**Self-cooled servo motor for a heavy robot axis**

**Who needs it**
- Builders of large industrial robots. The motor drives the gearbox pinion of a base, shoulder or elbow axis and must hold that axis when power is off.
- 6,000 a year. A mid-priced product: cost matters, but a stopped robot costs more.

**Performance**
- 27 Nm continuous at stall, 80 Nm peak for a second.
- 4.87 kW at 3000 rpm from a 400 V drive (510 to 720 V link).
- Rotor inertia, brake included: at most 100 kg cm².
- Built-in 24 V holding brake: at least 36 Nm with power off.
- Resolver feedback and a winding temperature signal for the robot's controller.

**Loads and life**
- Pinion load: 2,000 N across the shaft, halfway along its end. No axial load.
- Bearings: 15,000 hours at the axis's mean speed of 1400 rpm.

**Must fit**
- Flange to IEC 60072, FF215: four M12 bolts on a 215 mm circle, put in from the motor's side; pilot 180 j6, 4 mm high.
- Plain shaft end 38 k6 x 80 mm with an M12 thread in its end.
- The robot's M23 power and signal cables. Each outlet turns by hand through at least 210°.

**Size and mass**
- At most 280 mm behind the mounting face, with the outlets in any position.
- Inside a 215 mm square round the shaft; only the outlets may rise higher, to 155 mm above the shaft axis.
- At most 30 kg.

**Environment and service**
- 40 °C, no fan, no coolant, IP64.
- The resolver can be reached and reset with the motor still on the robot.

The designer's answer:

**What the pinion and the drive ask for**

The pinion load sits 40 mm in front of the mounting face. With bearings centred 21 and 187 mm behind it, the front one carries 2000 × 227/166 = 2.73 kN and the rear one 0.73 kN. Fifteen thousand hours at 1400 rpm are 1,260 million turns. The winding must give 27 Nm with no air blown over it, so heat has to reach the outside and the flange by a short path. The brake needs a working gap of tenths of a millimetre, and that governs how the shaft is located.

**A stator that is its own wall**

The M12 bolts sit 76 mm from both centre lines, and their 20.5 mm washer seats reach in to 65.8 mm. An aluminium sleeve round the stator is the usual frame. With a 5 mm wall it would put the body's side at 70 mm, in the way of the washers, or take 5 mm from the iron all round. It also adds a joint to the heat's path. I leave it out: the painted laminations are the outer wall.

A round stack 191 mm across would clear the bolts too. Behind the slots it leaves about 12 mm of iron, and a 9 mm tie bolt hole would use up most of that. A cross 191 mm over its arms, each 130 mm wide, keeps the four corners free for the mounting bolts and their key, and carries the M8 tie bolts outside the magnetic path.

The stack has 148 sheets of 0.5 mm M400-50A between two 3 mm steel rings, 80 mm in all. Four laser seams in the corner recesses make it one body. The rings are then faced and bored 180 H7, true to the stator's bore. Each end casting enters its ring with a 2.5 mm spigot, and one pin clocks it.

**Twelve teeth, eight poles**

A distributed winding spans a whole pole, about 56 mm at mid-slot. Its turn would be some 340 mm long, against 245 mm for a coil round one tooth. The better winding factor saves at most 13% of the turns, so with the same wire the copper loss still rises by about a fifth. I take twelve single-tooth coils, needle-wound, 50 turns of 1.3 mm wire each. Two parallel paths carry 9.5 A each at stall, or 7.2 A/mm².

I estimate 1.42 Nm/A, so stall takes 27/1.42 = 19 A. With 0.23 ohm a phase when hot, the loss is 3 × 19² × 0.23 = 250 W. At 3000 rpm the warm winding makes 1.42/√3 × 314 = 257 V, and a 510 V link can supply 360 V.

A creased polyester liner 0.3 mm thick insulates each slot. Moulded PPS caps and wedges guard the tooth ends and part neighbouring coils.

**A light rotor with magnets outside**

Thirty-two N42UH segments, 4.5 mm thick, are glued to a laminated core under a 0.5 mm glass band. The running gap is 1 mm. At 3000 rpm the magnets load the band to 0.61 kg × 314² × 0.054 m / 2π = 0.52 kN over 40 mm², or 13 MPa.

Eight 20 mm windows in the core remove 1.46 kg at a radius of 35 mm, about 19 kg cm². I estimate 85 kg cm² with them; without them the rotor would be near 104 and over the limit.

The shaft is C45, turned and ground. Its largest nominal bending stress, at the 39.5 mm relief by the front bearing, is at most 20 MPa; even trebled by the notch, that is far below C45's endurance of some 250 MPa.

**Which bearing holds the shaft**

The brake lifts by only 0.3 mm. If the front bearing located the shaft, the build-up of stack, castings and shaft, up to 0.6 mm, would fall on that gap. So the rear bearing, a 6206, locates, right beside the brake. The brake body clamps its outer ring, and a picked shim sets the gap. The front bearing floats between a wave spring and a circlip.

The front bearing is a 6208 of 32.5 kN: (32.5/2.73)³ is about 1,680 million turns. A 6008 on the same journal, at 17.8 kN, would reach 276 million and fail. Both bearings are C3 with FKM lips and high-temperature grease.

**Brake and resolver behind the rotor**

The bought permanent-magnet brake pulls with 3.2 kN at a mean radius of 42 mm; at a friction of 0.31 that holds 41 Nm. A spring-applied brake would also do, but a flat spring carries this one's armature without play.

The frameless resolver sits behind the rear bearing, under its own cover. Four M4 screws open it, and three M3 screws free the stator for zeroing. Between brake and rotor it would need the motor taken apart.

**Castings and sheet work at 6,000 a year**

The front shield and rear housing join 5 mm walls to solid bolt bosses, and the shield has a 12 mm flange as well. Pressure die casting would trap pores in those thick places, so both are poured in gravity dies from A356, with draft on the sides and 1.3 mm of stock on machined faces. The thin cover is pressure die-cast in A380. Laminations, rotor end plates and the resolver's clamp ring are stamped.

Four M8 bolts pull the castings onto the stack. At 12 Nm each gives about 7.5 kN; at a friction of 0.1 and a radius of 100 mm the joint holds 300 Nm against the 80 Nm peak.

**Sockets, leads and sealing**

Two bought M23 angled sockets stand on the rear housing. The signal socket sits lower, on the neck, so its barrel meets the housing before its own stops.

Stator, brake, sensor and resolver end in keyed plugs, no two alike. The phase leads lie a third of the way round behind the winding, so they can be plugged in while the housing hangs 80 mm off its seat. Earth goes to its own screw in the housing and on to the welded stack.

O-rings seal cover and sockets, resin the stack, sealant its joints, and the front bearing's lips the shaft.

**Putting a magnetic rotor into a steel bore**

1. The housing is wired while empty, then gets its bearing and brake, and goes onto the wound stator.
2. The rotor is built up with the brake hub, front shield and front bearing.
3. The magnets pull sideways with an estimated 1.4 kN per millimetre off centre. The rotor therefore enters between the centres of a press, which let go only when the tie bolts are tight.
4. Rear shim, circlip, resolver and cover follow from behind.

For service, the resolver comes out the same way with the flange still bolted.

**Check against the brief**

- 27 Nm stall, 80 Nm peak, 4.87 kW at 3000 rpm: to be tested. The peak needs an estimated 61 A, twice the socket's continuous rating, for a second.
- Winding temperature at 40 °C without a fan: to be tested.
- Inertia: 85 kg cm² estimated, to be tested.
- Brake: 41 Nm rated against 36 Nm, but not shown hot. A tenth less magnet flux would leave 41 × 0.9² = 33 Nm, so the maker must state the hot torque; under 36 Nm, a stronger brake is needed.
- Resolver and temperature signals: met, on eight of the signal socket's pins.
- Bearing life: met for rolling fatigue, 20,000 hours against 15,000 at 1400 rpm; the grease's life in the motor's heat is to be tested. At a steady 3000 rpm it would be only 9,300.
- Flange: met, 14 mm holes for M12 on 215 mm. Bolt access: met, washer seats from 65.8 mm, arms to 65.4 mm. Shaft end: met, 38 k6 x 80 mm, M12. M23: threads met; the buyer must confirm the 6 and 12 contacts. Pilot: met, at the −11/+14 µm of j6. The lathe alone holds −14/+14 µm and would miss the lower limit by 3 µm, so every pilot is gauged and the undersize ones are rejected.
- Outlets: met while bare, 270° for power and 237° for signal against 210°. With the cables' plugs on, the housing or the other outlet shortens each range: to be worked out from the plugs' sizes, then tested. If less than 210° is left, the seats must move.
- Length: met, 235 mm to the cover and about 252 mm with the signal outlet turned back, of 280 mm. Square: met, 192 of 215 mm. Height: met, 138 of 155 mm.
- Mass: met, 27 of 30 kg.
- IP64: to be tested. The bearing lips stop splash, not standing oil, so the gearbox must keep its own; the robot's builder hasn't yet agreed to that.
- Resolver access: met, from behind with the flange bolted.
- Cost: not costed; needed at 6,000 a year before release.

One weak spot stays. The wave spring pushes the front inner ring away from its shoulder, and only the fit holds it. I therefore grind that journal to the upper part of k6, +7 to +18 µm. At 7 µm and a friction of 0.1 it grips with about 1 kN, against the spring's 240 N.

design.py (build123d, millimetres) builds the pieces and their assembly, and ends with product, the parts list, where each made piece names the folder of its shop programs. Its other words: bodies: what moves as one, the first standing still; joins: how the copies of a body hold; joints: a tree, each at 0 in the pose drawn; after: joints that move first; holds_by: the pair that keeps a setting, or hand, or load; stops: copies that meet at the end of a range; cables: drawn only; order: each copy with the way it comes from, and how far; show: about six seconds of the product at work; stands: false if it is held, hung or bolted down; mounted: what a wall, door or bench holds; bends: pressed aside as the other moves; part_of: the larger machine; in_place: wound, tied or threaded where it sits; yearly: how many are made in a year; spec: the ratings, loads, sizes and flows of such a product; drives: what moves each axis; tolerances: datums, sizes and fits that matter, by piece. Part 1 of 3:

FILE: design.py
"""Self-cooled AC servo motor for a heavy robot axis: 8 poles, 27 Nm at stall, 3000 rpm, resolver, holding brake.

Pieces on the motor's axis are drawn with Z along the shaft, zero at the mounting face, and Y toward the connectors.
"""
from functools import cache
from math import atan2, copysign, cos, degrees, pi, radians, sin, tan

from build123d import *

# ---- Stations along the shaft
Z_TIP = 80
Z_FLANGE_BACK = -12
Z_STACK_FRONT = -37
Z_STACK_BACK = -117
Z_BOLT_SEAT = -178
Z_BODY_BACK = -189
Z_COVER_SEAM = -223.5
Z_COVER_BACK = -235

# ---- Flange: IEC 60072 B5, FF215, pilot 180 j6
FLANGE, FLANGE_CLIP_D, FLANGE_CORNER_R = 192, 240, 5
MOUNT_CIRCLE_D, MOUNT_HOLE_D = 215, 14
SPOT_D, SPOT_DEPTH = 20.5, 1.2  # seats for the M12 bolts' washers
PILOT_D, PILOT_H, PILOT_INNER_D = 180, 4, 171
Z_RECESS, Z_HUB_FACE, HUB_RING_D = -3.5, -3, 90
AXIS_HEIGHT = FLANGE / 2

# ---- Section of the body: a cross, whose corners leave room for the mounting bolts
BODY_HALF, ARM_HALF, ARM_R, NOTCH_R = 95.5, 65, 6, 8
TIE_BOLT_AT, TIE_BOLT_D, TIE_BOLT_L, TIE_HOLE_D = (85.5, 53), 8, 160, 9
TIE_THREAD_DEPTH, TIE_DRILL_DEPTH, TIE_WASHER = 21, 25, (15, 8.4, 1.6)
POCKET_CORNER, POCKET_R, BACK_EDGE_R = (76, 42), 8, 2.5
TIE_BOSS_R, PIN_BOSS_R = 8, 5.5
TIE_SEAT_D, Z_TIE_SEAT = 16, Z_BOLT_SEAT + SPOT_DEPTH  # spot-faced and left bare, so that the bolts earth the front shield

# ---- Joints of the stack. A steel ring is welded to each end, then faced to length and bored true to the stator's bore.
# Each casting enters its ring with a spigot, turned on four pads of its wall, and one pin clocks it.
STACK_RING_T, SEAM = 3, 0.4  # the ring's broken edge is the seam that runs round the body
SPIGOT_D, SPIGOT_H, SPIGOT_PLAY = 180, 2.5, 0.05  # H7 on g6
SPIGOT_PAD_W, SPIGOT_PAD_H = 18, 3
DOWEL_AT, DOWEL_D, DOWEL_L, DOWEL_DEPTH = (89, 38), 5, 20, 11  # ISO 2338
DOWEL_SEAT_D, DOWEL_HOLE_D, STACKING_HOLE_D = 4.98, 5.3, 6.5  # in the casting, the ring and the sheets

# ---- Castings: the heavy ends are poured in gravity dies, the thin cover is pressure die-cast
STOCK, COVER_STOCK = 1.3, 0.6  # on faces that are machined
DRAFT, DRAFT_IN, DRAFT_SHORT = 0.75, 1.5, 3  # the sides lean so much
WALL, CAST_R, CAST_CORNER_R = 5, 2, 4
RIB_W, RIB_H, RIBS = 4, 6, 8
LEAD_IN = 0.5
Z_FRONT_RIM, Z_REAR_RIM = Z_STACK_FRONT - SPIGOT_H - STOCK, Z_STACK_BACK + SPIGOT_H + STOCK  # as cast

# ---- Front bearing 6208-2RS; it floats between a wave spring and a circlip
FRONT_BEARING = (40, 80, 18)
Z_FRONT_BEARING = -12
Z_FRONT_BEARING_BACK = Z_FRONT_BEARING - FRONT_BEARING[2]
FLOAT = 0.8  # the faced stack, the castings, the shaft and the shim stray by 0.6 in all
SEAT_PLAY = 0.02  # both bearing seats are bored to the middle of H7
FRONT_SEAT_D = FRONT_BEARING[1] + SEAT_PLAY
BORE_CLIP_T, BORE_GROOVE_D, BORE_GROOVE_W = 2.5, 83.5, 2.65  # DIN 472 80 x 2.5
Z_BORE_GROOVE = Z_FRONT_BEARING + FLOAT
BORE_CLIP_TURN = -66
WAVE_D, WAVE_INNER_D, WAVE_T, WAVE_H, WAVES = 79, 71, 0.8, 2.5, 4  # 4.5 high when free
WAVE_PRESS = 0.15  # drawn so far into both its seats
Z_WAVE_SEAT = Z_FRONT_BEARING_BACK - WAVE_H
Z_FRONT_HUB_END, FRONT_HUB_D, FRONT_LIP_D = -35.5, 91, 70
Z_FRONT_FLOOR = Z_RECESS - WALL

# ---- Rear bearing 6206-2RS, which locates the shaft
REAR_BEARING = (30, 62, 16)
REAR_SEAT_D = REAR_BEARING[1] + SEAT_PLAY
Z_REAR_BEARING = -179
Z_REAR_BEARING_BACK = Z_REAR_BEARING - REAR_BEARING[2]
# A shim lies on each side of the inner ring: the front one is picked to set the brake's gap, the rear one to fill the room under the circlip.
SHIM_D, SHIM_T = 38, 0.5
Z_HUB_NOSE, Z_SHAFT_GROOVE = Z_REAR_BEARING + SHIM_T, Z_REAR_BEARING_BACK - SHIM_T
SHAFT_CLIP_T, SHAFT_GROOVE_D, SHAFT_GROOVE_W = 1.5, 28.6, 1.6  # DIN 471 30 x 1.5
REAR_HUB_D, REAR_LIP_D, Z_REAR_HUB_END = 72, 48, -213.8
Z_REAR_FLOOR = Z_BODY_BACK + WALL

# ---- Permanent-magnet holding brake, 41 Nm, 24 V
BRAKE_D, BRAKE_BORE_D, BRAKE_BODY_L = 110, 50, 31
Z_BRAKE_BACK, Z_BRAKE_FRONT = -177, -133
Z_BRAKE_POLES = Z_BRAKE_BACK + BRAKE_BODY_L
# The brake body is the bearing's cap: it bears on the outer ring alone, and clears the housing by more than ring, seat and spigot stray (0.22).
Z_BRAKE_BOSSES = Z_BRAKE_BACK - 0.25
# The magnet, magnetised along the axis, is the only link between the flanges of the inner and the outer pole. Its 2.7 mWb cross the armature
# and pull with 3.2 kN at a mean radius of 42: 41 Nm at a friction of 0.31. The coil's 720 ampere-turns turn that flux into the bypass gap.
INNER_POLE_D, OUTER_POLE_BORE_D, BYPASS_GAP = 70, 100, 1
INNER_FLANGE_T, OUTER_FLANGE_T, BRAKE_MAGNET = 9, 5, (108, 74, 1.5)  # outside, inside, thickness
Z_BRAKE_MAGNET = Z_BRAKE_BACK + INNER_FLANGE_T
Z_OUTER_POLE = Z_BRAKE_MAGNET + BRAKE_MAGNET[2]
Z_COIL_FLOOR = Z_OUTER_POLE + OUTER_FLANGE_T
BRAKE_COIL_L = Z_BRAKE_POLES - 0.5 - Z_COIL_FLOOR
ARMATURE_T, BRAKE_LIFT, BRAKE_SPRING_T, BRAKE_SPRING_BORE_D = 8, 0.3, 0.5, 66
BRAKE_CIRCLE_D, BRAKE_SCREW_L, BRAKE_HOLE_D, BRAKE_BOSS_D = 90, 20, 6.6, 14
BRAKE_HUB_D, BRAKE_FLANGE_D, BRAKE_RIVET_D, BRAKE_RIVET_R = 48, 100, 6, 41
Z_ARMATURE_FRONT = Z_BRAKE_POLES + ARMATURE_T
BRAKE_KEY, Z_BRAKE_KEY, BRAKE_KEYWAY_DEPTH = (10, 8, 28), -153, 5  # DIN 6885 A

# ---- Frameless resolver, size 21
RESOLVER_D, RESOLVER_STEP_D, RESOLVER_BORE_D, RESOLVER_L = 52.4, 48, 34, 25
RESOLVER_SEAT_L, RESOLVER_GAP = 14, 0.3
Z_RESOLVER = -200
Z_RESOLVER_BACK = Z_RESOLVER - RESOLVER_L
TRANSFORMER, RESOLVER_PACK, RESOLVER_SLEEVE_D = (3, 7), (13, 21), 21  # from the front face
DISC_D, DISC_HOLE_D, RESOLVER_SCREW_L = 22, 6.6, 16  # the disc is cut from the same sheet as the clamp ring
CLAMP_D, CLAMP_BORE_D, CLAMP_T, CLAMP_CIRCLE_D, CLAMP_HOLE_D = 72, 48.5, 2.5, 62, 3.4
CLAMP_SCREWS, CLAMP_SCREW_L, CLAMP_TURN = 3, 8, 30

# ---- Shaft: end 38 k6 x 80 to IEC 60072, centre hole DIN 332 D M12
SHAFT_END_D, SHAFT_CHAMFER, JOURNAL_CHAMFER = 38, 1.5, 0.3
CENTRE_THREAD, CENTRE_THREAD_DEPTH, CENTRE_DRILL_DEPTH, CENTRE_MOUTH_D = 12, 28, 36, 18
COLLAR_D, CORE_SEAT_D, BRAKE_SEAT_D, RESOLVER_SEAT_D = 48, 42, 35, 17
TIGHT, TIGHTER, SLIP = 0.012, 0.025, 0.02  # k6 and n6 seats stand so much over their size, an f6 seat so much under it
CORE_KEY_W, CORE_KEY_DEPTH = 8, 3
TAIL_THREAD, TAIL_THREAD_DEPTH, TAIL_DRILL_DEPTH, TAIL_MOUTH_D = 6, 16, 20, 9
Z_SHAFT_BACK = Z_RESOLVER_BACK + 0.5
RELIEF_W, RELIEF_CUT = 2, 0.25  # run-out of the grinding wheel at each shoulder
Z_REAR_SEAT = Z_HUB_NOSE + 0.5
# The ground seats: diameter, the shoulder, and the free end.
SEATS = [(SHAFT_END_D + TIGHT, 0, Z_TIP), (FRONT_BEARING[0] + TIGHT, Z_FRONT_BEARING_BACK, 0), (CORE_SEAT_D, Z_STACK_FRONT, Z_BRAKE_FRONT),
         (BRAKE_SEAT_D + TIGHTER, Z_BRAKE_FRONT, Z_REAR_SEAT), (REAR_BEARING[0] + TIGHT, Z_REAR_SEAT, Z_RESOLVER), (RESOLVER_SEAT_D - SLIP, Z_RESOLVER, Z_SHAFT_BACK)]

# ---- Limits of the fits to ISO 286, in microns from the nominal size
SHAFT_END_LIMITS = (2, 18)  # k6
PILOT_LIMITS = (-11, 14)  # j6; the lathe strays by 3 more on the loose side, so every pilot is gauged
FRONT_JOURNAL_LIMITS = (7, 18)  # the upper part of k6: the fit alone holds the inner ring on its shoulder against the wave spring
REAR_JOURNAL_LIMITS, BRAKE_SEAT_LIMITS, BEARING_SEAT_LIMITS = (2, 15), (17, 33), (0, 30)  # k6, n6, H7

# ---- Stator: 12 teeth, each with a needle-wound coil of 50 turns; a phase has two paths of two coils
SHEET = 0.5
STACK_L = Z_STACK_FRONT - Z_STACK_BACK
Z_IRON_FRONT, Z_IRON_BACK = Z_STACK_FRONT - STACK_RING_T, Z_STACK_BACK + STACK_RING_T
IRON_L = Z_IRON_FRONT - Z_IRON_BACK
STATOR_SHEETS = round(IRON_L / SHEET)  # stacked to that height within one sheet, each quarter turned by 90 degrees against the strip's wedge
BORE_D, SLOTS, TOOTH_W = 115, 12, 18
SLOT_PITCH = 360 / SLOTS
SLOT_MOUTH, SLOT_SHOULDER, SLOT_BACK, SLOT_R = 4, 60.2, 83, 1  # the needle, 2.4 wide, has a lane of 2.9 between two full coils
LINER_T, LINER_PLAY, LINER_OVERHANG = 0.3, 0.05, 4  # the liner's lips lie under the wedge by 4, which is the shortest way from wire to iron
LINED = LINER_PLAY + LINER_T
WIRE_D, WIRE_STEP, FIRST_PLACE, TAIL_L = 1.3, 1.65, 82, 13  # the wire is 1.4 over its enamel, and resin fills the rest of a step
TURNING_PLACES = (0, 12, 1, 11, 1, 7)  # the needle lays five layers, each from one of these places to the next, counted from the yoke
WEDGE_W, WEDGE_T, WEDGE_WEB_T, WEDGE_OVERHANG, WEDGE_NOSE = 12, 1, 1.3, 12, 5
TOOTH_CAP_WALL, TOOTH_CAP_ENDS, TOOTH_CAP_FLANGE = 1.5, (59, 83.3), (24, 19, 1.3)  # the flanges' inner faces; their width, height and thickness
MOULD_DRAFT, ROOT_R = 0.6, 0.4
TAPE_D, TAPE_T, TAPE_W = 171, 0.4, 18  # between each winding head and its casting
LIGHTENING_AT, LIGHTENING_D = (52, 82), 14  # in each arm's free corner
SENSOR_D, SENSOR_L, SENSOR_SLEEVE_D, SENSOR_SLEEVE_L = 2.2, 14, 3.2, 60
SENSOR_SLOT, SENSOR_AT, Z_SENSOR = 9, (81, -2.15), -100  # at the back of the slot, between the wedge's web and a coil

# ---- Rotor: 8 rows of 4 neodymium segments, north and south outward in turn, under a glass band
POLES, MAGNETS_IN_ROW, MAGNET_T, MAGNET_ANGLE = 8, 4, 4.5, 32  # at this width the cogging is least, 0.3 Nm
CORE_D, CORE_BORE_D, END_PLATE_T, BAND_T = 103, 42.05, 2, 0.5
CORE_L = STACK_L - 2 * END_PLATE_T
ROTOR_SHEETS = round(CORE_L / SHEET)
MAGNET_PITCH, MAGNET_GAP = CORE_L / MAGNETS_IN_ROW, 0.2
MAGNET_L = MAGNET_PITCH - MAGNET_GAP
Z_CORE_FRONT = Z_STACK_FRONT - END_PLATE_T
RIDGE_W, RIDGE_H = 11.4, 1
WINDOW_D, WINDOW_CIRCLE_D = 20, 70  # under the middle of each pole, where the flux parts
CORE_TAB = (CORE_KEY_W - 0.1, CORE_SEAT_D / 2 - CORE_KEY_DEPTH + 0.2)  # width, and its tip's distance from the axis
MAGNETS_D = CORE_D + 2 * MAGNET_T
END_PLATE_D = MAGNETS_D - 0.2
RING_D, RING_L, RING_BORE_D = 58, 10, 41.94

# ---- Neck and cover: twelve sides, with a relief round each screw boss
NECK_CORNER, NECK_KINK, NECK_R, NECK_KINK_R = (77, 36), 52, 6, 4
COVER_SCREW_AT, COVER_BOSS_D, RELIEF_D, RELIEF_DEPTH = (71, -33), 10, 16, 7.5
COVER_WALL, COVER_SCREW_L, COVER_SEAT_T, COVER_HOLE_D, COVER_RECESS_D = 3, 16, 7, 4.5, 7.6
COVER_RIM, COVER_MOAT_D, COVER_MOAT_WALL, COVER_MOAT_DEPTH = 5.6, 15, 2, 5
NECK_CORE_AT, NECK_CORE_D, Z_NECK_CORE = (68.5, -31.5), 11, -206
SEAL_INSET, SEAL_CORD, SEAL_GROOVE_W, SEAL_GROOVE_DEPTH = 3, 2, 2.7, 1.5
NUB_R, NUB_GAP = 2, 1.8  # pairs of nubs pinch the cord, so that it stays in the lifted cover

# ---- M23 angled swivel sockets; each seat is (X, Y, Z) of its middle
POWER_SEAT, SIGNAL_SEAT = (30, 96, -139), (-15, 77.5, -209)
POWER_PAD_W, POWER_PAD_END, SIGNAL_PAD_W, Z_SIGNAL_PAD_END = 40, -160, 30, -192
FOOT, FOOT_H, FOOT_EAR_H, FOOT_PITCH, WIRE_HOLE_D, WIRE_HOLE_DEPTH = 28, 11, 6.5, 22.6, 16, 17
FOOT_SEAL, FOOT_GROOVE_DEPTH, FOOT_HOLE_D, FOOT_SCREW_L = (19, 1.5), 1.15, 3.4, 12
SWIVEL_D, ELBOW_D, ELBOW_AXIS_H, ELBOW_NOSE, BARREL_END = 19, 27, 27, 21.5, 41
BARREL_D, BARREL_BORE_D, BARREL_COLLAR_D = 23, 21, 26  # M23 x 1
PIN_BACK, POWER_PIN_CIRCLE_R, SIGNAL_PIN_CIRCLES = 17, 5.8, ((5.6, 9), (2.1, 3))
POWER_PIN_D, POWER_PIN_TIP, SIGNAL_PIN_D, SIGNAL_PIN_TIP = 2, 40.5, 1, 38
INSERT_BACK, POWER_INSERT_FACE, SIGNAL_INSERT_FACE = 20, 29, 32
SWIVEL_FLOOR, SWIVEL_LUG_ANGLE, SWIVEL_LUG_H = 4, 20, 1.4
SWIVEL_RING = (6, 7)  # the groove of the spring ring that keeps the elbow in its foot
SWIVEL, POWER_STOP, SIGNAL_STOP = 270, -90, -225  # each elbow turns so far from its first stop
POWER_SWING = (POWER_STOP, POWER_STOP + SWIVEL)
SIGNAL_SWING = (-205, 32.5)  # on its low seat the barrel meets the housing before either stop
M3_THREAD_DEPTH, M3_DRILL_DEPTH, M4_THREAD_DEPTH, M4_DRILL_DEPTH = 7.5, 9, 11, 13
EARTH_AT, Z_EARTH, EARTH_BOSS_D, EARTH_SCREW_L = (0, 68), -169, 10, 10
LUG_T, LUG_BARREL_AT, LUG_TURN, EARTH_WASHER = 0.8, 12, 15, (9, 4.3, 0.5)
GROMMET_AT, GROMMET_HOLE_D, SLEEVE_BORE_D, SLEEVE_L = (-18, 57), 8, 14, 7
STATOR_EARTH_TURN = -12  # the stack's own lug, on the rear ring

# ---- Keyed plugs inside the motor. Their headers stand on the housing's floor, and take the sockets' leads in push-in terminals
# Each is: poles, pitch, the header's depth, its angle about the shaft, and the way it faces. No two fit each other.
STATOR_PLUG, BRAKE_PLUG, SENSOR_PLUG, RESOLVER_PLUG = (4, 7.5, 18, 22.5, 1), (2, 5, 12, 67.5, 1), (2, 3.5, 12, 157.5, 1), (6, 2.5, 12, 202.5, -1)
HEADER_R, HEADER_H, HEADER_WALL, HEADER_THREAD_DEPTH, HEADER_SCREW_L, HEADER_HOLE_D = 57, 13, 1, 6, 10, 3.4
PLUG_NOSE, PLUG_GRIP, PLUG_PLAY, PLUG_KEY, PLUG_BARB = 6, 6, 0.1, 1.5, 0.4

# ---- Self-adhesive films, left blank
FILM_T, FILM_R, WARNING_SIDE, PLATE_SIZE, DOT_D = 0.2, 1.5, 28, (36, 25), 19
Z_WARNING, TOP_WARNING_X, SIDE_WARNING_Y, PLATE_AT, DOT_AT = -74, 3, 6, (-28, -154), (5, -24)

UP = (Align.CENTER, Align.CENTER, Align.MIN)
DOWN = (Align.CENTER, Align.CENTER, Align.MAX)


def polar(r, angle):
    return r * cos(radians(angle)), r * sin(radians(angle))


def turned(point, angle):
    x, y = point
    c, s = polar(1, angle)
    return x * c - y * s, x * s + y * c


def four(*points):
    """These points in each of the four arms."""
    return [turned(p, 90 * k) for k in range(4) for p in points]


def level(z):
    return Plane.XY.offset(z)


def slope(depth, draft):
    return depth * tan(radians(draft))


TIE_BOLTS = four(TIE_BOLT_AT)
STATOR_EARTH_AT = turned(LIGHTENING_AT, 180)
MOUNT_HOLES = four(polar(MOUNT_CIRCLE_D / 2, 45))
BRAKE_SCREWS = four(polar(BRAKE_CIRCLE_D / 2, 45))
COVER_SCREWS = four(COVER_SCREW_AT)
CLAMP_HOLES = [polar(CLAMP_CIRCLE_D / 2, CLAMP_TURN + 360 * k / CLAMP_SCREWS) for k in range(CLAMP_SCREWS)]
FOOT_SCREWS = four((FOOT_PITCH / 2, FOOT_PITCH / 2))
WINDOWS = [polar(WINDOW_CIRCLE_D / 2, 360 * k / POLES) for k in range(POLES)]
PLUGS = (STATOR_PLUG, BRAKE_PLUG, SENSOR_PLUG, RESOLVER_PLUG)
WARNING_CORNERS = [(*polar(WARNING_SIDE / 2 / cos(radians(30)), 120 * k), FILM_R) for k in range(3)]
POWER_PINS = [polar(POWER_PIN_CIRCLE_R, 72 * k) for k in range(5)] + [(0, 0)]
SIGNAL_PINS = [polar(r, 90 + 360 * k / count) for r, count in SIGNAL_PIN_CIRCLES for k in range(count)]


def rounded(corners):
    """A face through corners (x, y, radius)."""
    with BuildSketch(mode=Mode.PRIVATE) as face:
        Polygon(*[c[:2] for c in corners], align=None)
        for x, y, r in corners:
            if r:
                fillet(face.vertices().sort_by_distance((x, y, 0))[0], r)
    return face.sketch


def fourfold(*corners):
    return [(*turned(c[:2], 90 * k), c[2]) for k in range(4) for c in corners]


def spun(corners):
    """A solid of revolution about Z through corners (r, z) or (r, z, radius)."""
    return Solid.revolve(Plane.XZ * rounded([(*c, 0)[:3] for c in corners]).face(), 360, Axis.Z)


def drafted(sketch, z_wide, z_narrow, angle):
    """The sketch at z_wide, drawn to z_narrow with its sides leaning in."""
    way = Vector(0, 0, z_narrow - z_wide)
    with BuildPart(mode=Mode.PRIVATE) as prism:
        extrude(sketch.moved(Pos(0, 0, z_wide)), amount=way.length, dir=way.normalized())
        draft(prism.faces().filter_by(lambda f: abs(f.normal_at().Z) < 0.5), Plane((0, 0, z_wide), z_dir=way), angle)
    return prism.part


def peg(d, z_wide, z_narrow, draft=DRAFT_SHORT, tip_r=0):
    """A boss or core pin on Z."""
    return spun([(0, z_wide), (d / 2, z_wide), (d / 2 - slope(abs(z_narrow - z_wide), draft), z_narrow, tip_r), (0, z_narrow)])


def tapped(d, pitch, thread_depth, drill_depth):
    """The room of a blind tapped hole that goes down from z = 0."""
    r = (d - pitch) / 2
    return spun([(0, 0), (d / 2, 0), (d / 2, -thread_depth), (r, -thread_depth), (r, -drill_depth), (0, -drill_depth - r / tan(radians(59)))])


def reamed(d, depth):
    """The room of a blind dowel hole with its lead-in, down from z = 0."""
    r = round(d) / 2 - 0.1
    return spun([(0, 0), (d / 2 + 0.4, 0), (d / 2, -0.4), (d / 2, -depth), (r, -depth), (r, -depth - 1), (0, -depth - 1 - r / tan(radians(59)))])


def from_back(points, z):
    """Places whose -Z goes forward into a face at z."""
    return [Pos(x, y, z) * Rot(180, 0, 0) for x, y in points]


def from_front(points, z):
    return [Pos(x, y, z) for x, y in points]


def on_seat(seat):
    """A connector's frame: Z up from the seat, X along the shaft."""
    return Location(Plane(seat, x_dir=(0, 0, 1), z_dir=(0, 1, 0)))


def on_floor(plug):
    """A header's frame: the origin under the middle of its plug, X outward, Z away from the floor."""
    *_, depth, angle, way = plug
    return Location(Plane((*polar(HEADER_R + depth / 4, angle), Z_REAR_FLOOR if way > 0 else Z_BODY_BACK), x_dir=(*polar(1, angle), 0), z_dir=(0, 0, way)))


def header_screws(plug):
    """In the header's frame: a wide one has two."""
    return [(0, -plug[1]), (0, plug[1])] if plug is STATOR_PLUG else [(0, 0)]


def header_screw_places():
    return [on_floor(plug) * place for plug in PLUGS for place in from_back(header_screws(plug), -WALL)]


def beside_spigot(z_joint, way):
    """What is turned off a casting's rim; the spigot points that way along Z."""
    r, end, past = (SPIGOT_D - SPIGOT_PLAY) / 2, z_joint + way * SPIGOT_H, z_joint + way * (SPIGOT_H + 2 * STOCK)
    return spun([(BORE_D / 2, past), (BORE_D / 2, end), (r - LEAD_IN, end), (r, end - way * LEAD_IN), (r, z_joint, 0.4), (FLANGE, z_joint), (FLANGE, past)])


def cross_corners(grow=0):
    half, arm = BODY_HALF + grow, ARM_HALF + grow
    return fourfold((half, arm, ARM_R + grow), (arm, arm, NOTCH_R - grow), (arm, half, ARM_R + grow))


def flange_outline():
    with BuildSketch(mode=Mode.PRIVATE) as flange:
        Rectangle(FLANGE, FLANGE)
        Circle(FLANGE_CLIP_D / 2, mode=Mode.INTERSECT)
        fillet(flange.vertices(), FLANGE_CORNER_R)
    return flange.sketch


def room_outline(grow=0):
    """The inside of both end castings at the stack: an even wall, with a pad for the spigot and bosses for the tie bolt and the stack pin in each arm."""
    half, arm = BODY_HALF - WALL + grow, ARM_HALF - WALL + grow
    pin, bolt = DOWEL_AT[0] - PIN_BOSS_R + grow, TIE_BOLT_AT[0] - TIE_BOSS_R + grow
    crest, root = SPIGOT_PAD_W / 2, SPIGOT_PAD_W / 2 + SPIGOT_PAD_H
    pad = [(half, -root, 3), (half - SPIGOT_PAD_H, -crest, 3), (half - SPIGOT_PAD_H, crest, 3), (half, root, 3)]
    return rounded(fourfold((half, -arm, 5), *pad, (half, DOWEL_AT[1] - PIN_BOSS_R + grow, 3), (pin, DOWEL_AT[1] - 3 + grow, 3), (pin, TIE_BOLT_AT[1] - 10 + grow, 3),
                            (bolt, TIE_BOLT_AT[1] - 6 + grow, 6), (bolt, arm, 3), (arm, arm, NOTCH_R + WALL - grow)))


def neck_outline():
    x, y = NECK_CORNER
    return rounded(fourfold((x, y, NECK_R), (NECK_KINK, NECK_KINK, NECK_KINK_R), (y, x, NECK_R)))


@cache
def seal_line(inset=0):
    """The face within the cover seal's middle line, which passes inside the screws, or within a line beside it."""
    detour = RELIEF_D / 2 + 2
    with BuildSketch(mode=Mode.PRIVATE) as line:
        add(neck_outline())
        offset(amount=-SEAL_INSET)
        with Locations(*COVER_SCREWS):
            Circle(detour, mode=Mode.SUBTRACT)
        fillet([v for v in line.vertices() if any(abs((Vector(v) - Vector(p)).length - detour) < 0.01 for p in COVER_SCREWS)], 4)
        if inset:
            offset(amount=-inset)
    return line.sketch


def seal_nubs(side):
    """The middles of the nubs on the groove's outer (1) or inner (-1) flank, near both ends of each straight."""
    middles = []
    for straight in seal_line().edges().filter_by(GeomType.LINE).filter_by(lambda e: e.length > 12):
        across = (straight % 0).cross(Vector(0, 0, 1))
        outward = across * copysign(1, across.dot(straight @ 0))
        middles += [straight @ t + outward * side * (NUB_GAP / 2 + NUB_R) for t in (0.2, 0.8)]
    return middles


def neck_room_outline(wall):
    """The inside of the neck or the cover at their seam."""
    with BuildSketch(mode=Mode.PRIVATE) as inside:
        add(seal_line())
        offset(amount=SEAL_INSET - wall - CAST_CORNER_R)
        offset(amount=CAST_CORNER_R)
    return inside.sketch


def ribs(r_from, r_to, z_floor, z_top, turn=0):
    """Radial ribs with round crests, blended into their floor."""
    up, half = copysign(1, z_top - z_floor), RIB_W / 2
    root, foot = half + slope(abs(z_top - z_floor), DRAFT_SHORT), z_floor - up * 0.05
    side = [(root + CAST_R + 1, foot - up, 0), (root + CAST_R + 1, foot, 0), (root, foot, CAST_R), (half, z_top, 1)]
    with BuildPart(mode=Mode.PRIVATE) as rib:
        with BuildSketch(Plane.YZ.offset(r_from)):
            add(rounded(side + [(-y, z, r) for y, z, r in side[::-1]]))
        extrude(amount=r_to - r_from, dir=(1, 0, 0))
    return [Rot(0, 0, turn + 360 * k / RIBS) * rib.part for k in range(RIBS)]


def boss(d, z_floor, z_top):
    """A boss on Z of that size at its top, blended into its floor."""
    up = copysign(1, z_top - z_floor)
    root, foot = d / 2 + slope(abs(z_top - z_floor), DRAFT_SHORT), z_floor - up * 0.1
    return spun([(0, foot - up), (root + CAST_R + 1, foot - up), (root + CAST_R + 1, foot), (root, foot, CAST_R), (d / 2, z_top), (0, z_top)])


def edges_at(part, z):
    return part.edges().filter_by(lambda e: abs(e.bounding_box().min.Z - z) < 1e-3 and abs(e.bounding_box().max.Z - z) < 1e-3)


# ================================================================ Castings

@cache
def front_casting():
    """The front shield as it leaves the die, which parts at the flange's face."""
    top, joint = STOCK, Z_FRONT_RIM
    bore, lip = FRONT_BEARING[1] / 2 - STOCK, FRONT_LIP_D / 2
    with BuildPart(mode=Mode.PRIVATE) as room:  # for the winding head, round the bearing hub
        add(drafted(room_outline(), joint, Z_FRONT_FLOOR, DRAFT_IN))
        add(peg(FRONT_HUB_D + 2, Z_FRONT_FLOOR, Z_FRONT_HUB_END, DRAFT_IN, 1), mode=Mode.SUBTRACT)
        fillet(edges_at(room.part, Z_FRONT_FLOOR), CAST_R)
        add(ribs(FRONT_HUB_D / 2 - 2, BODY_HALF - WALL / 2, Z_FRONT_FLOOR, Z_FRONT_FLOOR - RIB_H), mode=Mode.SUBTRACT)
        gusset_cone = peg(BORE_D + 14, Z_FRONT_FLOOR + 2, Z_FRONT_BEARING_BACK + 1, 36)
        add([rib & gusset_cone for rib in ribs(FRONT_HUB_D / 2 - 2, BORE_D, Z_FRONT_FLOOR, Z_FRONT_BEARING_BACK, 180 / RIBS)], mode=Mode.SUBTRACT)
    with BuildPart() as casting:
        with BuildSketch(level(top)):
            Circle(FLANGE_CLIP_D / 2 + 5)
        extrude(amount=Z_FLANGE_BACK - top)
        add(drafted(rounded(cross_corners(0.6)), top, joint, DRAFT))
        fillet(edges_at(casting.part, Z_FLANGE_BACK).filter_by(lambda e: e.length < FLANGE), CAST_R)
        add(drafted(flange_outline(), top, joint - 1, DRAFT), mode=Mode.INTERSECT)
        add(peg(PILOT_D + 2 * STOCK + 0.4, top, PILOT_H + STOCK))
        fillet(edges_at(casting.part, top).filter_by(lambda e: e.length > PILOT_D * 3), CAST_R)
        add(room.part, mode=Mode.SUBTRACT)
        add(spun([(0, PILOT_H + 2), (PILOT_INNER_D / 2 + 0.2, PILOT_H + 2), (PILOT_INNER_D / 2 - 0.8, Z_RECESS, 3),  # recess and bearing bore
                  (HUB_RING_D / 2 + 0.2, Z_RECESS), (HUB_RING_D / 2 - 0.2, Z_HUB_FACE + STOCK), (bore, Z_HUB_FACE + STOCK),
                  (bore - 1, Z_WAVE_SEAT + STOCK, CAST_R), (lip + 0.2, Z_WAVE_SEAT + STOCK), (lip, Z_FRONT_HUB_END), (0, Z_FRONT_HUB_END)]), mode=Mode.SUBTRACT)
        with Locations(*MOUNT_HOLES):
            add(peg(MOUNT_HOLE_D - 2 * STOCK, top, Z_FLANGE_BACK), mode=Mode.SUBTRACT)
    return casting.part


def make_front_shield():
    bore = FRONT_SEAT_D / 2
    with BuildPart() as shield:
        add(front_casting())
        add(spun([(0, PILOT_H + 2), (FLANGE, PILOT_H + 2), (FLANGE, 0), (PILOT_D / 2, 0, 0.4), (PILOT_D / 2, PILOT_H - LEAD_IN),  # face and pilot
                  (PILOT_D / 2 - LEAD_IN, PILOT_H), (0, PILOT_H)]), mode=Mode.SUBTRACT)
        add(spun([(0, 0), (HUB_RING_D / 2 + 1, 0), (HUB_RING_D / 2 + 1, Z_HUB_FACE), (bore + LEAD_IN, Z_HUB_FACE), (bore, Z_HUB_FACE - LEAD_IN),  # bearing bore
                  (bore, Z_BORE_GROOVE + BORE_GROOVE_W), (BORE_GROOVE_D / 2, Z_BORE_GROOVE + BORE_GROOVE_W), (BORE_GROOVE_D / 2, Z_BORE_GROOVE),
                  (bore, Z_BORE_GROOVE), (bore, Z_WAVE_SEAT, 0.4), (0, Z_WAVE_SEAT)]), mode=Mode.SUBTRACT)
        add(beside_spigot(Z_STACK_FRONT, -1), mode=Mode.SUBTRACT)
        with Locations(*from_front(MOUNT_HOLES, 0)):
            CounterSinkHole(MOUNT_HOLE_D / 2, MOUNT_HOLE_D / 2 + LEAD_IN, 1 - Z_FLANGE_BACK, 90)
        with Locations(*from_back(MOUNT_HOLES, Z_FLANGE_BACK + SPOT_DEPTH)):
            Cylinder(SPOT_D / 2, SPOT_DEPTH + CAST_R, align=UP, mode=Mode.SUBTRACT)
        with Locations(*from_back(TIE_BOLTS, Z_STACK_FRONT)):
            add(tapped(TIE_BOLT_D, 1.2, TIE_THREAD_DEPTH, TIE_DRILL_DEPTH), mode=Mode.SUBTRACT)
        with Locations(*from_back([DOWEL_AT], Z_STACK_FRONT)):
            add(reamed(DOWEL_SEAT_D, DOWEL_DEPTH), mode=Mode.SUBTRACT)
    return shield.part


def pad(seat, width, z_wide, z_narrow, under):
    """A connector's seat with its stock, raised on a wall that the die draws along."""
    x, y, _ = seat
    top = y + STOCK + slope(z_wide - z_narrow, DRAFT) / 2
    return drafted(rounded([(x - width / 2, y - under, 0), (x + width / 2, y - under, 0), (x + width / 2, top, 0), (x - width / 2, top, 0)]), z_wide, z_narrow, DRAFT)


def screw_ribs(seat):
    """Where the wall under a socket is thickened for its screws."""
    return [(seat[0] + side * FOOT_PITCH / 2, seat[1] - 6.5) for side in (-1, 1)]


@cache
def rear_casting():
    """The rear housing as it leaves the die, which parts at the joint to the stack."""
    joint, seam = Z_REAR_RIM, Z_COVER_SEAM - STOCK
    bore, seat, lip = REAR_BEARING[1] / 2 - STOCK, RESOLVER_D / 2 - STOCK, REAR_LIP_D / 2
    px, py = POCKET_CORNER
    pinwheel = fourfold((BODY_HALF, py, 4), (px, py, POCKET_R), (px, ARM_HALF, 4), (ARM_HALF, ARM_HALF, 5), (ARM_HALF, BODY_HALF, ARM_R))
    with BuildSketch(mode=Mode.PRIVATE) as hub:  # with a stiff lobe out to each of the brake's screws
        Circle(REAR_HUB_D / 2 + 0.5)
        for angle in (45, 135):
            SlotCenterToCenter(BRAKE_CIRCLE_D, BRAKE_BOSS_D + 1, rotation=angle)
        fillet(hub.vertices().filter_by(lambda v: abs(Vector(v).length - REAR_HUB_D / 2 - 0.5) < 0.01 and min(abs(v.X), abs(v.Y)) > 1), CAST_CORNER_R)
    with BuildPart(mode=Mode.PRIVATE) as room:  # for the winding head and the brake
        add(drafted(room_outline(), joint, Z_REAR_FLOOR, DRAFT_IN))
        add(drafted(hub.sketch, Z_REAR_FLOOR, Z_BRAKE_BOSSES + STOCK, DRAFT_SHORT), mode=Mode.SUBTRACT)
        fillet(edges_at(room.part, Z_REAR_FLOOR), CAST_R)
        add(ribs(REAR_HUB_D / 2 - 2, BODY_HALF - WALL / 2, Z_REAR_FLOOR, Z_REAR_FLOOR + RIB_H), mode=Mode.SUBTRACT)
        with PolarLocations(0, 4):  # the walls behind the bolt pockets
            add(drafted(rounded([(px - WALL, py - WALL, POCKET_R + WALL), (FLANGE, py - WALL, 0), (FLANGE, FLANGE, 0), (px - WALL, FLANGE, 0)]),
                        Z_REAR_FLOOR - 1, Z_BOLT_SEAT + WALL, DRAFT_SHORT), mode=Mode.SUBTRACT)
        with Locations(*screw_ribs(POWER_SEAT)):
            add(peg(12.5, Z_REAR_FLOOR - 1, joint + 1, DRAFT_IN), mode=Mode.SUBTRACT)
        with Locations(*four(NECK_CORE_AT)):  # cores out the neck's bosses
            add(peg(NECK_CORE_D, Z_REAR_FLOOR + 1, Z_NECK_CORE, tip_r=2))
        with Locations(EARTH_AT):
            add(boss(EARTH_BOSS_D, Z_REAR_FLOOR, Z_EARTH + STOCK), mode=Mode.SUBTRACT)
    with BuildPart(mode=Mode.PRIVATE) as neck_room:  # for the resolver
        add(drafted(neck_room_outline(WALL), seam, Z_BODY_BACK, DRAFT_IN))
        add(peg(REAR_HUB_D + 1.5, Z_BODY_BACK, Z_REAR_HUB_END - STOCK, DRAFT_IN), mode=Mode.SUBTRACT)
        fillet(edges_at(neck_room.part, Z_BODY_BACK), CAST_R)
        with Locations(*screw_ribs(SIGNAL_SEAT)):
            add(peg(10.5, Z_BODY_BACK + 1, seam - 1, DRAFT_IN), mode=Mode.SUBTRACT)
    with BuildPart(mode=Mode.PRIVATE) as to_bolts:
        add(drafted(rounded(cross_corners(-0.02)), joint, Z_BOLT_SEAT, DRAFT))
        fillet(edges_at(to_bolts.part, Z_BOLT_SEAT), BACK_EDGE_R)
    with BuildSketch(mode=Mode.PRIVATE) as neck:
        add(neck_outline())
        offset(amount=slope(Z_BODY_BACK - Z_COVER_SEAM, DRAFT))
    with BuildPart() as casting:
        add(drafted(rounded(pinwheel), joint, Z_BODY_BACK, DRAFT))
        fillet(edges_at(casting.part, Z_BODY_BACK), BACK_EDGE_R)
        add(to_bolts.part)
        add(drafted(neck.sketch, Z_BODY_BACK, seam, DRAFT))
        add(pad(POWER_SEAT, POWER_PAD_W, joint, POWER_PAD_END, 4))
        add(pad(SIGNAL_SEAT, SIGNAL_PAD_W, Z_BODY_BACK, seam, 3))
        add([room.part, neck_room.part], mode=Mode.SUBTRACT)
        add(spun([(0, Z_BRAKE_BACK + 2), (bore, Z_BRAKE_BACK + 2), (bore - 0.7, Z_REAR_BEARING_BACK + STOCK, CAST_R), (lip + 0.3, Z_REAR_BEARING_BACK + STOCK),  # bearing and resolver seats
                  (lip, Z_RESOLVER - STOCK), (seat - 0.5, Z_RESOLVER - STOCK), (seat, Z_REAR_HUB_END - 2), (0, Z_REAR_HUB_END - 2)]), mode=Mode.SUBTRACT)
        with Locations(*COVER_SCREWS):
            add(spun([(COVER_BOSS_D / 2 - 1, seam - 0.1), (RELIEF_D / 2, seam - 0.1), (RELIEF_D / 2 - 0.4, Z_COVER_SEAM + RELIEF_DEPTH, 0.8),
                      (COVER_BOSS_D / 2, Z_COVER_SEAM + RELIEF_DEPTH, 0.8), (COVER_BOSS_D / 2 - 0.3, Z_COVER_SEAM + 1.5)]), mode=Mode.SUBTRACT)
    return casting.part


def make_rear_housing():
    bore, seat = REAR_SEAT_D / 2, RESOLVER_D / 2
    with BuildPart() as housing:
        add(rear_casting())
        add(beside_spigot(Z_STACK_BACK, 1), mode=Mode.SUBTRACT)
        split(bisect_by=level(Z_COVER_SEAM), keep=Keep.TOP)
        add(spun([(0, Z_BRAKE_BACK + 2), (BRAKE_D / 2 + 2, Z_BRAKE_BACK + 2), (BRAKE_D / 2 + 2, Z_BRAKE_BOSSES), (bore + LEAD_IN, Z_BRAKE_BOSSES),  # brake face, bearing seat
                  (bore, Z_BRAKE_BOSSES - LEAD_IN), (bore, Z_REAR_BEARING_BACK, 0.4), (0, Z_REAR_BEARING_BACK)]), mode=Mode.SUBTRACT)
        add(spun([(0, Z_RESOLVER), (seat, Z_RESOLVER, 0.4), (seat, Z_REAR_HUB_END + LEAD_IN), (seat + LEAD_IN, Z_REAR_HUB_END),  # resolver seat
                  (REAR_HUB_D / 2 + 2, Z_REAR_HUB_END), (REAR_HUB_D / 2 + 2, Z_REAR_HUB_END - 2), (0, Z_REAR_HUB_END - 2)]), mode=Mode.SUBTRACT)
        with Locations(*from_front(TIE_BOLTS, Z_STACK_BACK)):
            Hole(TIE_HOLE_D / 2, Z_STACK_BACK - Z_BOLT_SEAT + 1)
        with Locations(*from_back(TIE_BOLTS, Z_TIE_SEAT)):
            Cylinder(TIE_SEAT_D / 2, 2, align=UP, mode=Mode.SUBTRACT)
        with Locations(*header_screw_places()):
            Hole(HEADER_HOLE_D / 2, WALL + 1)
        with Locations(*from_front([DOWEL_AT], Z_STACK_BACK)):
            add(reamed(DOWEL_SEAT_D, DOWEL_DEPTH), mode=Mode.SUBTRACT)
        with Locations(*from_back(BRAKE_SCREWS, Z_BODY_BACK)):
            Hole(BRAKE_HOLE_D / 2, Z_BRAKE_BACK - Z_BODY_BACK + 1)
        with Locations(*from_back([GROMMET_AT], Z_BODY_BACK)):
            Hole(GROMMET_HOLE_D / 2, WALL + 1)
        with Locations(*from_back(COVER_SCREWS, Z_COVER_SEAM)):
            add(tapped(4, 0.7, M4_THREAD_DEPTH, M4_DRILL_DEPTH), mode=Mode.SUBTRACT)
        with Locations(*from_back(CLAMP_HOLES, Z_REAR_HUB_END)):
            add(tapped(3, 0.5, M3_THREAD_DEPTH, M3_DRILL_DEPTH), mode=Mode.SUBTRACT)
        with Locations(*from_front([EARTH_AT], Z_EARTH)):
            Cylinder(EARTH_BOSS_D, 2, align=UP, mode=Mode.SUBTRACT)
            add(tapped(4, 0.7, M4_THREAD_DEPTH, M4_DRILL_DEPTH), mode=Mode.SUBTRACT)
        for place, length, width in ((POWER_SEAT, 50, POWER_PAD_W), (SIGNAL_SEAT, 2 * (Z_SIGNAL_PAD_END - SIGNAL_SEAT[2]), SIGNAL_PAD_W)):
            with Locations(on_seat(place)):
                Box(length, width + 2, 3, align=UP, mode=Mode.SUBTRACT)
                CounterSinkHole(WIRE_HOLE_D / 2, WIRE_HOLE_D / 2 + LEAD_IN, WIRE_HOLE_DEPTH, 90)
                with Locations(*FOOT_SCREWS):
                    add(tapped(3, 0.5, M3_THREAD_DEPTH, M3_DRILL_DEPTH), mode=Mode.SUBTRACT)
    return housing.part


@cache
def cover_casting():
    """The cover as it leaves the die, which parts at its rim."""
    rim, floor = Z_COVER_SEAM + COVER_STOCK, Z_COVER_BACK + COVER_WALL
    with BuildPart(mode=Mode.PRIVATE) as room:
        add(drafted(neck_room_outline(COVER_RIM), rim, floor, DRAFT_SHORT))
        fillet(edges_at(room.part, floor), CAST_R)
    with BuildSketch(mode=Mode.PRIVATE) as moat:  # cores out the corner between the seal and a screw's boss
        add(neck_outline())
        offset(amount=-COVER_MOAT_WALL)
        with Locations(COVER_SCREW_AT):
            Circle(COVER_MOAT_D / 2, mode=Mode.INTERSECT)
            Circle(COVER_BOSS_D / 2 - 0.5, mode=Mode.SUBTRACT)
        fillet(moat.vertices(), 0.8)
    with BuildPart() as casting:
        add(drafted(neck_outline(), rim, Z_COVER_BACK, DRAFT_IN))
        fillet(edges_at(casting.part, Z_COVER_BACK), BACK_EDGE_R)
        add(room.part, mode=Mode.SUBTRACT)
        with PolarLocations(0, 4):
            add(drafted(moat.sketch, rim, Z_COVER_SEAM - COVER_MOAT_DEPTH, DRAFT_SHORT), mode=Mode.SUBTRACT)
        with Locations(*COVER_SCREWS):
            add(peg(COVER_RECESS_D + 0.4, Z_COVER_BACK, Z_COVER_SEAM - COVER_SEAT_T), mode=Mode.SUBTRACT)
    return casting.part


def make_cover():
    with BuildPart() as cover:
        add(cover_casting())
        split(bisect_by=level(Z_COVER_SEAM), keep=Keep.BOTTOM)
        with BuildSketch(level(Z_COVER_SEAM)):
            add(seal_line(-SEAL_GROOVE_W / 2))
            add(seal_line(SEAL_GROOVE_W / 2), mode=Mode.SUBTRACT)
            with Locations(*seal_nubs(1), *seal_nubs(-1)):
                Circle(NUB_R, mode=Mode.SUBTRACT)
        extrude(amount=-SEAL_GROOVE_DEPTH, mode=Mode.SUBTRACT)
        with Locations(*from_front(COVER_SCREWS, Z_COVER_SEAM)):
            Hole(COVER_HOLE_D / 2, COVER_SEAT_T + 1)
    return cover.part


# ================================================================ Stator

def slot_side(inset=0):
    """The two corners of one flank of the slot on +X, or of a line so far inside it."""
    c, s = polar(1, SLOT_PITCH / 2)
    return [(x, (x * s - TOOTH_W / 2 - inset) / c, SLOT_R - inset) for x in (SLOT_SHOULDER + inset, SLOT_BACK - inset)]


def both_sides(corners):
    return [(x, -y, r) for x, y, r in corners] + corners[::-1]


def slot_corners():
    return both_sides([(BORE_D / 2 - 1, SLOT_MOUTH / 2, 0), (SLOT_SHOULDER, SLOT_MOUTH / 2, 0.3), *slot_side()])


def make_stator_lamination():
    with BuildPart() as lamination:
        with BuildSketch():
            add(rounded(cross_corners()))
            Circle(BORE_D / 2, mode=Mode.SUBTRACT)
            with PolarLocations(0, SLOTS):
                add(rounded(slot_corners()), mode=Mode.SUBTRACT)
            with Locations(*TIE_BOLTS):
                Circle(TIE_HOLE_D / 2, mode=Mode.SUBTRACT)
            with Locations(*four(DOWEL_AT)):
                Circle(STACKING_HOLE_D / 2, mode=Mode.SUBTRACT)
            with Locations(*four(LIGHTENING_AT)):
                Circle(LIGHTENING_D / 2, mode=Mode.SUBTRACT)
        extrude(amount=SHEET)
    return lamination.part


def make_stack_ring(z_joint, way, tapped_at=()):
    """The ring whose joint face looks that way along Z."""
    r, z_iron = SPIGOT_D / 2, z_joint - way * STACK_RING_T
    with BuildPart() as stack_ring:
        with BuildSketch(level(z_iron)):
            add(rounded(cross_corners()))
        extrude(amount=way * STACK_RING_T)
        chamfer(edges_at(stack_ring.part, z_joint), SEAM)
        add(spun([(0, z_iron), (r, z_iron), (r, z_joint - way * LEAD_IN), (r + LEAD_IN, z_joint), (0, z_joint)]), mode=Mode.SUBTRACT)
        for d, points in ((TIE_HOLE_D, TIE_BOLTS), (DOWEL_HOLE_D, [DOWEL_AT]), (4, tapped_at)):
            for place in from_front(points, z_joint):
                with Locations(place):
                    Hole(d / 2)
    return stack_ring.part


def make_slot_liner():
    """A creased film that lines the whole slot, and the shoulders up to its mouth."""
    with BuildPart() as liner:
        with BuildSketch():
            add(rounded(both_sides(slot_side(LINER_PLAY))))
            add(rounded(both_sides(slot_side(LINED))), mode=Mode.SUBTRACT)
            with Locations((SLOT_SHOULDER, 0)):
                Rectangle(2, SLOT_MOUTH, mode=Mode.SUBTRACT)
        extrude(amount=IRON_L / 2 + LINER_OVERHANG, both=True)
    return liner.part


def make_slot_wedge():
    """A T: the head, on z = 0, shuts the slot behind the liner's lips; the web parts the two phases, out to where their heads have curved apart."""
    x, y = IRON_L / 2 + WEDGE_OVERHANG, WEDGE_W / 2
    side = [(-x, y / 2, 1), (WEDGE_NOSE - x, y, 2), (x - WEDGE_NOSE, y, 2), (x, y / 2, 1)]
    with BuildSketch(mode=Mode.PRIVATE) as web:
        Rectangle(2 * x - 2, WEDGE_WEB_T)
    with BuildPart() as wedge:
        add(drafted(rounded(both_sides(side)), 0, WEDGE_T, DRAFT_SHORT))
        add(drafted(web.sketch, WEDGE_T, SLOT_BACK - SLOT_SHOULDER - 2 * LINED - LINER_PLAY, MOULD_DRAFT))
        fillet(edges_at(wedge.part, WEDGE_T).filter_by(lambda e: e.bounding_box().max.Y < WEDGE_WEB_T and e.bounding_box().min.Y > -WEDGE_WEB_T), ROOT_R)
    return wedge.part


def arch(r):
    """The tooth cap's section across the tooth."""
    knee, lean = LINER_OVERHANG + LINED, slope(LINER_OVERHANG + LINED, MOULD_DRAFT)
    with BuildSketch(mode=Mode.PRIVATE) as section:
        with BuildLine():
            Polyline((r - lean, knee), (r, 0), (-r, 0), (lean - r, knee))
            ThreePointArc((lean - r, knee), (0, knee + r - lean), (r - lean, knee))
        make_face()
    return section.sketch


def make_tooth_cap():
    """A hollow saddle on the end of the tooth on +X, between two liners; its flanges hook round their corners and hold the winding head."""
    (inner, outer), (width, height, t) = TOOTH_CAP_ENDS, TOOTH_CAP_FLANGE
    with BuildSketch(mode=Mode.PRIVATE) as flanges:
        with Locations((inner - t / 2, 0), (outer + t / 2, 0)):
            Rectangle(t, width)
    with BuildPart(mode=Mode.PRIVATE) as hollow:
        with BuildSketch(Plane.YZ.offset(inner)):
            add(arch(TOOTH_W / 2 - TOOTH_CAP_WALL))
        extrude(amount=outer - inner)
        draft(hollow.faces().filter_by(Axis.X), Plane.XY, MOULD_DRAFT)
    with BuildPart() as cap:
        with BuildSketch(Plane.YZ.offset(inner - t / 2)):
            add(arch(TOOTH_W / 2))
        extrude(amount=outer - inner + t)
        add([drafted(flange, 0, height, MOULD_DRAFT) for flange in flanges.faces()])
        fillet(edges_at(cap.part, height).filter_by(Axis.X), 4)
        add(hollow.part, mode=Mode.SUBTRACT)
    return cap.part


def coil_legs():
    """(x, y) of each straight of the wire round the tooth on +X, as it is wound. The last turn of a layer climbs into the next one."""
    legs, spans = [], list(zip(TURNING_PLACES, TURNING_PLACES[1:]))
    for layer, (start, end) in enumerate(spans):
        step, y = 1 if end > start else -1, TOOTH_W / 2 + LINED + WIRE_D / 2 + layer * WIRE_STEP
        for place in range(start + step * bool(layer), end + step, step):
            x, climbs = FIRST_PLACE - place * WIRE_STEP, place == end and layer + 1 < len(spans)
            legs += [(x, y), (x, -y - climbs * WIRE_STEP)]
    return legs

def make_coil():
    """z = 0 is the middle of the stack; both tails point to the rear."""
    legs, knee = [Vector(leg) for leg in coil_legs()], Vector(0, 0, IRON_L / 2 + LINER_OVERHANG)
    tail = Vector(0, 0, TAIL_L)
    with BuildPart() as coil:
        with BuildLine() as wire:
            for k, (leg, onward) in enumerate(zip(legs, legs[1:])):
                end = knee * (-1) ** k
                Line(leg - end - tail * (k == 0), leg + end)
                TangentArc(leg + end, onward + end, tangent=end)
            Line(legs[-1] + knee, legs[-1] - knee - tail)
        with BuildSketch(Plane(legs[0] - knee - tail)):
            Circle(WIRE_D / 2)
        sweep(path=wire.wire())
    return coil.part


# ================================================================ Rotor

def seat_corners(seats, grinding=0):
    """(r, z) from an end of the shaft in to its collar; the seats carry that much grinding stock."""
    corners = []
    for d, shoulder, end in seats:
        r, inward, c = d / 2, 1 if shoulder > end else -1, {Z_TIP: SHAFT_CHAMFER, 0: JOURNAL_CHAMFER}.get(end, LEAD_IN)
        corners += [(r - c, end), (r + grinding, end + inward * (c + grinding)), (r + grinding, shoulder)]
    return corners + [(COLLAR_D / 2 - LEAD_IN, shoulder), (COLLAR_D / 2, shoulder + inward * LEAD_IN)]


def centre(mouth_d, bore_d):
    """The 60 degree cone of a centre hole, down from z = 0."""
    return spun([(0, 0), (mouth_d / 2, 0), (bore_d / 2, -(mouth_d - bore_d) / 2 / tan(radians(30))), (0, -(mouth_d - bore_d) / 2 / tan(radians(30)))])


def make_shaft():
    with BuildPart() as shaft:
        add(spun([(0, Z_TIP), *seat_corners(SEATS[:2]), *seat_corners(SEATS[:1:-1])[::-1], (0, Z_SHAFT_BACK)]))
        for d, shoulder, end in SEATS:
            with BuildSketch(level(shoulder)):
                Circle(d / 2 + 1)
                Circle(d / 2 - RELIEF_CUT, mode=Mode.SUBTRACT)
            extrude(amount=RELIEF_W if end > shoulder else -RELIEF_W, mode=Mode.SUBTRACT)
        with BuildSketch(level(Z_SHAFT_GROOVE)):  # circlip groove
            Circle(REAR_BEARING[0] / 2 + 1)
            Circle(SHAFT_GROOVE_D / 2, mode=Mode.SUBTRACT)
        extrude(amount=-SHAFT_GROOVE_W, mode=Mode.SUBTRACT)
        with Locations((0, 0, Z_TIP)):
            add([tapped(CENTRE_THREAD, 1.8, CENTRE_THREAD_DEPTH, CENTRE_DRILL_DEPTH), centre(CENTRE_MOUTH_D, CENTRE_THREAD - 1)], mode=Mode.SUBTRACT)
        with Locations(*from_back([(0, 0)], Z_SHAFT_BACK)):
            add([tapped(TAIL_THREAD, 1, TAIL_THREAD_DEPTH, TAIL_DRILL_DEPTH), centre(TAIL_MOUTH_D, TAIL_THREAD - 0.5)], mode=Mode.SUBTRACT)
        with BuildSketch(Plane((0, CORE_SEAT_D / 2 - CORE_KEY_DEPTH, 0), x_dir=(0, 0, 1), z_dir=(0, 1, 0))):  # keyway of the core, open to the rear
            with Locations(((Z_CORE_FRONT + Z_BRAKE_FRONT) / 2, 0)):
                SlotCenterToCenter(Z_CORE_FRONT - Z_BRAKE_FRONT, CORE_KEY_W)
        extrude(amount=COLLAR_D / 2, mode=Mode.SUBTRACT)
        with BuildSketch(Plane((0, BRAKE_SEAT_D / 2 - BRAKE_KEYWAY_DEPTH, Z_BRAKE_KEY), x_dir=(0, 0, 1), z_dir=(0, 1, 0))):
            SlotOverall(BRAKE_KEY[2], BRAKE_KEY[0])
        extrude(amount=BRAKE_KEY[1], mode=Mode.SUBTRACT)
    return shaft.part


def make_rotor_lamination():
    with BuildPart() as lamination:
        with BuildSketch():
            Circle(CORE_D / 2)
            with PolarLocations(CORE_D / 2, POLES, 180 / POLES):  # ridges that place the magnets
                RectangleRounded(2 * RIDGE_H, RIDGE_W, 0.3)
            Circle(CORE_BORE_D / 2, mode=Mode.SUBTRACT)
            with Locations((0, CORE_TAB[1])):
                Rectangle(CORE_TAB[0], CORE_KEY_DEPTH + 1, align=(Align.CENTER, Align.MIN))
            with Locations(*WINDOWS):
                Circle(WINDOW_D / 2, mode=Mode.SUBTRACT)
        extrude(amount=SHEET)
    return lamination.part


def ring(outer_d, inner_d, length):
    with BuildPart() as tube:
        with BuildSketch():
            Circle(outer_d / 2)
            Circle(inner_d / 2, mode=Mode.SUBTRACT)
        extrude(amount=length)
    return tube.part


def make_end_plate():
    with BuildPart() as plate:
        with BuildSketch():
            Circle(END_PLATE_D / 2)
            Circle(CORE_BORE_D / 2, mode=Mode.SUBTRACT)
            with Locations(*WINDOWS):  # for balancing putty
                Circle(WINDOW_D / 4, mode=Mode.SUBTRACT)
        extrude(amount=END_PLATE_T)
    return plate.part


def make_shrink_ring():
    r, bore, c = RING_D / 2, RING_BORE_D / 2, LEAD_IN
    with BuildPart() as shrink_ring:
        add(spun([(bore + c, 0), (r - c, 0), (r, c), (r, RING_L - c), (r - c, RING_L), (bore + c, RING_L), (bore, RING_L - c), (bore, c)]))
    return shrink_ring.part


def make_magnet():
    with BuildPart() as magnet:
        with BuildSketch(Plane.XZ):
            with Locations((CORE_D / 2, 0)):
                Rectangle(MAGNET_T, MAGNET_L, align=Align.MIN)
        revolve(axis=Axis.Z, revolution_arc=MAGNET_ANGLE)
    return magnet.part


def make_band():
    return ring(MAGNETS_D + 2 * BAND_T, MAGNETS_D, STACK_L)


def make_clamp_ring():
    with BuildPart() as clamp:
        with BuildSketch():
            Circle(CLAMP_D / 2)
            Circle(CLAMP_BORE_D / 2, mode=Mode.SUBTRACT)
            with Locations(*CLAMP_HOLES):
                Circle(CLAMP_HOLE_D / 2, mode=Mode.SUBTRACT)
        extrude(amount=CLAMP_T)
    return clamp.part


def make_resolver_disc():
    with BuildPart() as disc:
        Cylinder(DISC_D / 2, CLAMP_T, align=UP)
        Hole(DISC_HOLE_D / 2)
    return disc.part


def make_warning_label():
    with BuildPart() as label:
        with BuildSketch():
            add(rounded(WARNING_CORNERS))
        extrude(amount=FILM_T)
    return label.part


def make_rating_plate():
    with BuildPart() as label:
        with BuildSketch():
            RectangleRounded(*PLATE_SIZE, FILM_R)
        extrude(amount=FILM_T)
    return label.part


def make_test_dot():
    with BuildPart() as label:
        Cylinder(DOT_D / 2, FILM_T, align=UP)
    return label.part


# ================================================================ Bought parts

def bearing_radii(size):
    """Inner ring's shoulder, outer ring's shoulder, pitch circle and ball."""
    d, outside, _ = size
    section = (outside - d) / 2
    return d / 2 + 0.32 * section, outside / 2 - 0.35 * section, (d + outside) / 4, 0.29 * section


def make_bearing_ring(size, outer):
    d, outside, width = size
    inner_r, outer_r, pitch_r, ball_r = bearing_radii(size)
    seat, shoulder = (outside / 2, outer_r) if outer else (d / 2, inner_r)
    with BuildPart() as race:
        add(spun([(seat, 0, 1), (shoulder, 0), (shoulder, width), (seat, width, 1)]))
        with Locations((0, 0, width / 2)):
            Torus(pitch_r, ball_r + 0.03, mode=Mode.SUBTRACT)
    return race.part


def make_bearing_balls(size):
    *_, pitch_r, ball_r = bearing_radii(size)
    with BuildPart() as balls:
        with Locations((0, 0, size[2] / 2)):
            Cylinder(pitch_r + 1.5, 2)  # the cage
            Cylinder(pitch_r - 1.5, 2, mode=Mode.SUBTRACT)
            with PolarLocations(pitch_r, 9):
                Sphere(ball_r, rotation=(0, 0, 90))
    return balls.part


def make_bearing_seal(size):
    inner_r, outer_r, *_ = bearing_radii(size)
    with BuildPart() as seal:
        add(spun([(inner_r + 0.05, 1), (inner_r + 1, 1), (inner_r + 1.6, 0.5), (outer_r - 1.2, 0.5), (outer_r - 0.8, 0.9), (outer_r, 0.9), (outer_r, 2), (inner_r + 0.05, 2)]))
    return seal.part


def circlip(groove_d, t, way, widths, lug, half_gap, hole_d):
    """A retaining ring with its gap toward +X; way is -1 in a bore and 1 on a shaft."""
    r, (narrow, wide) = groove_d / 2, widths
    lug_angle = half_gap + lug / 2 / (r + way * lug / 2) * 180 / pi
    with BuildPart() as clip:
        with BuildSketch():
            seat = Circle(r, mode=Mode.PRIVATE)
            with Locations((-way * (wide - narrow) / 2, 0)):
                free = Circle(r + way * (wide + narrow) / 2, mode=Mode.PRIVATE)
            add(free if way > 0 else seat)
            add(seat if way > 0 else free, mode=Mode.SUBTRACT)
            eyes = [polar(r + way * (lug / 2 + 0.3), side * lug_angle) for side in (1, -1)]
            with Locations(*eyes):
                Circle(lug / 2)
                Circle(hole_d / 2, mode=Mode.SUBTRACT)
            Polygon((0, 0), polar(2 * r, -half_gap + 1), polar(2 * r, half_gap - 1), align=None, mode=Mode.SUBTRACT)
        extrude(amount=t)
    return clip.part


def make_bore_circlip():
    return circlip(BORE_GROOVE_D, BORE_CLIP_T, -1, (3.8, 7), 8.2, 14.5, 2.5)
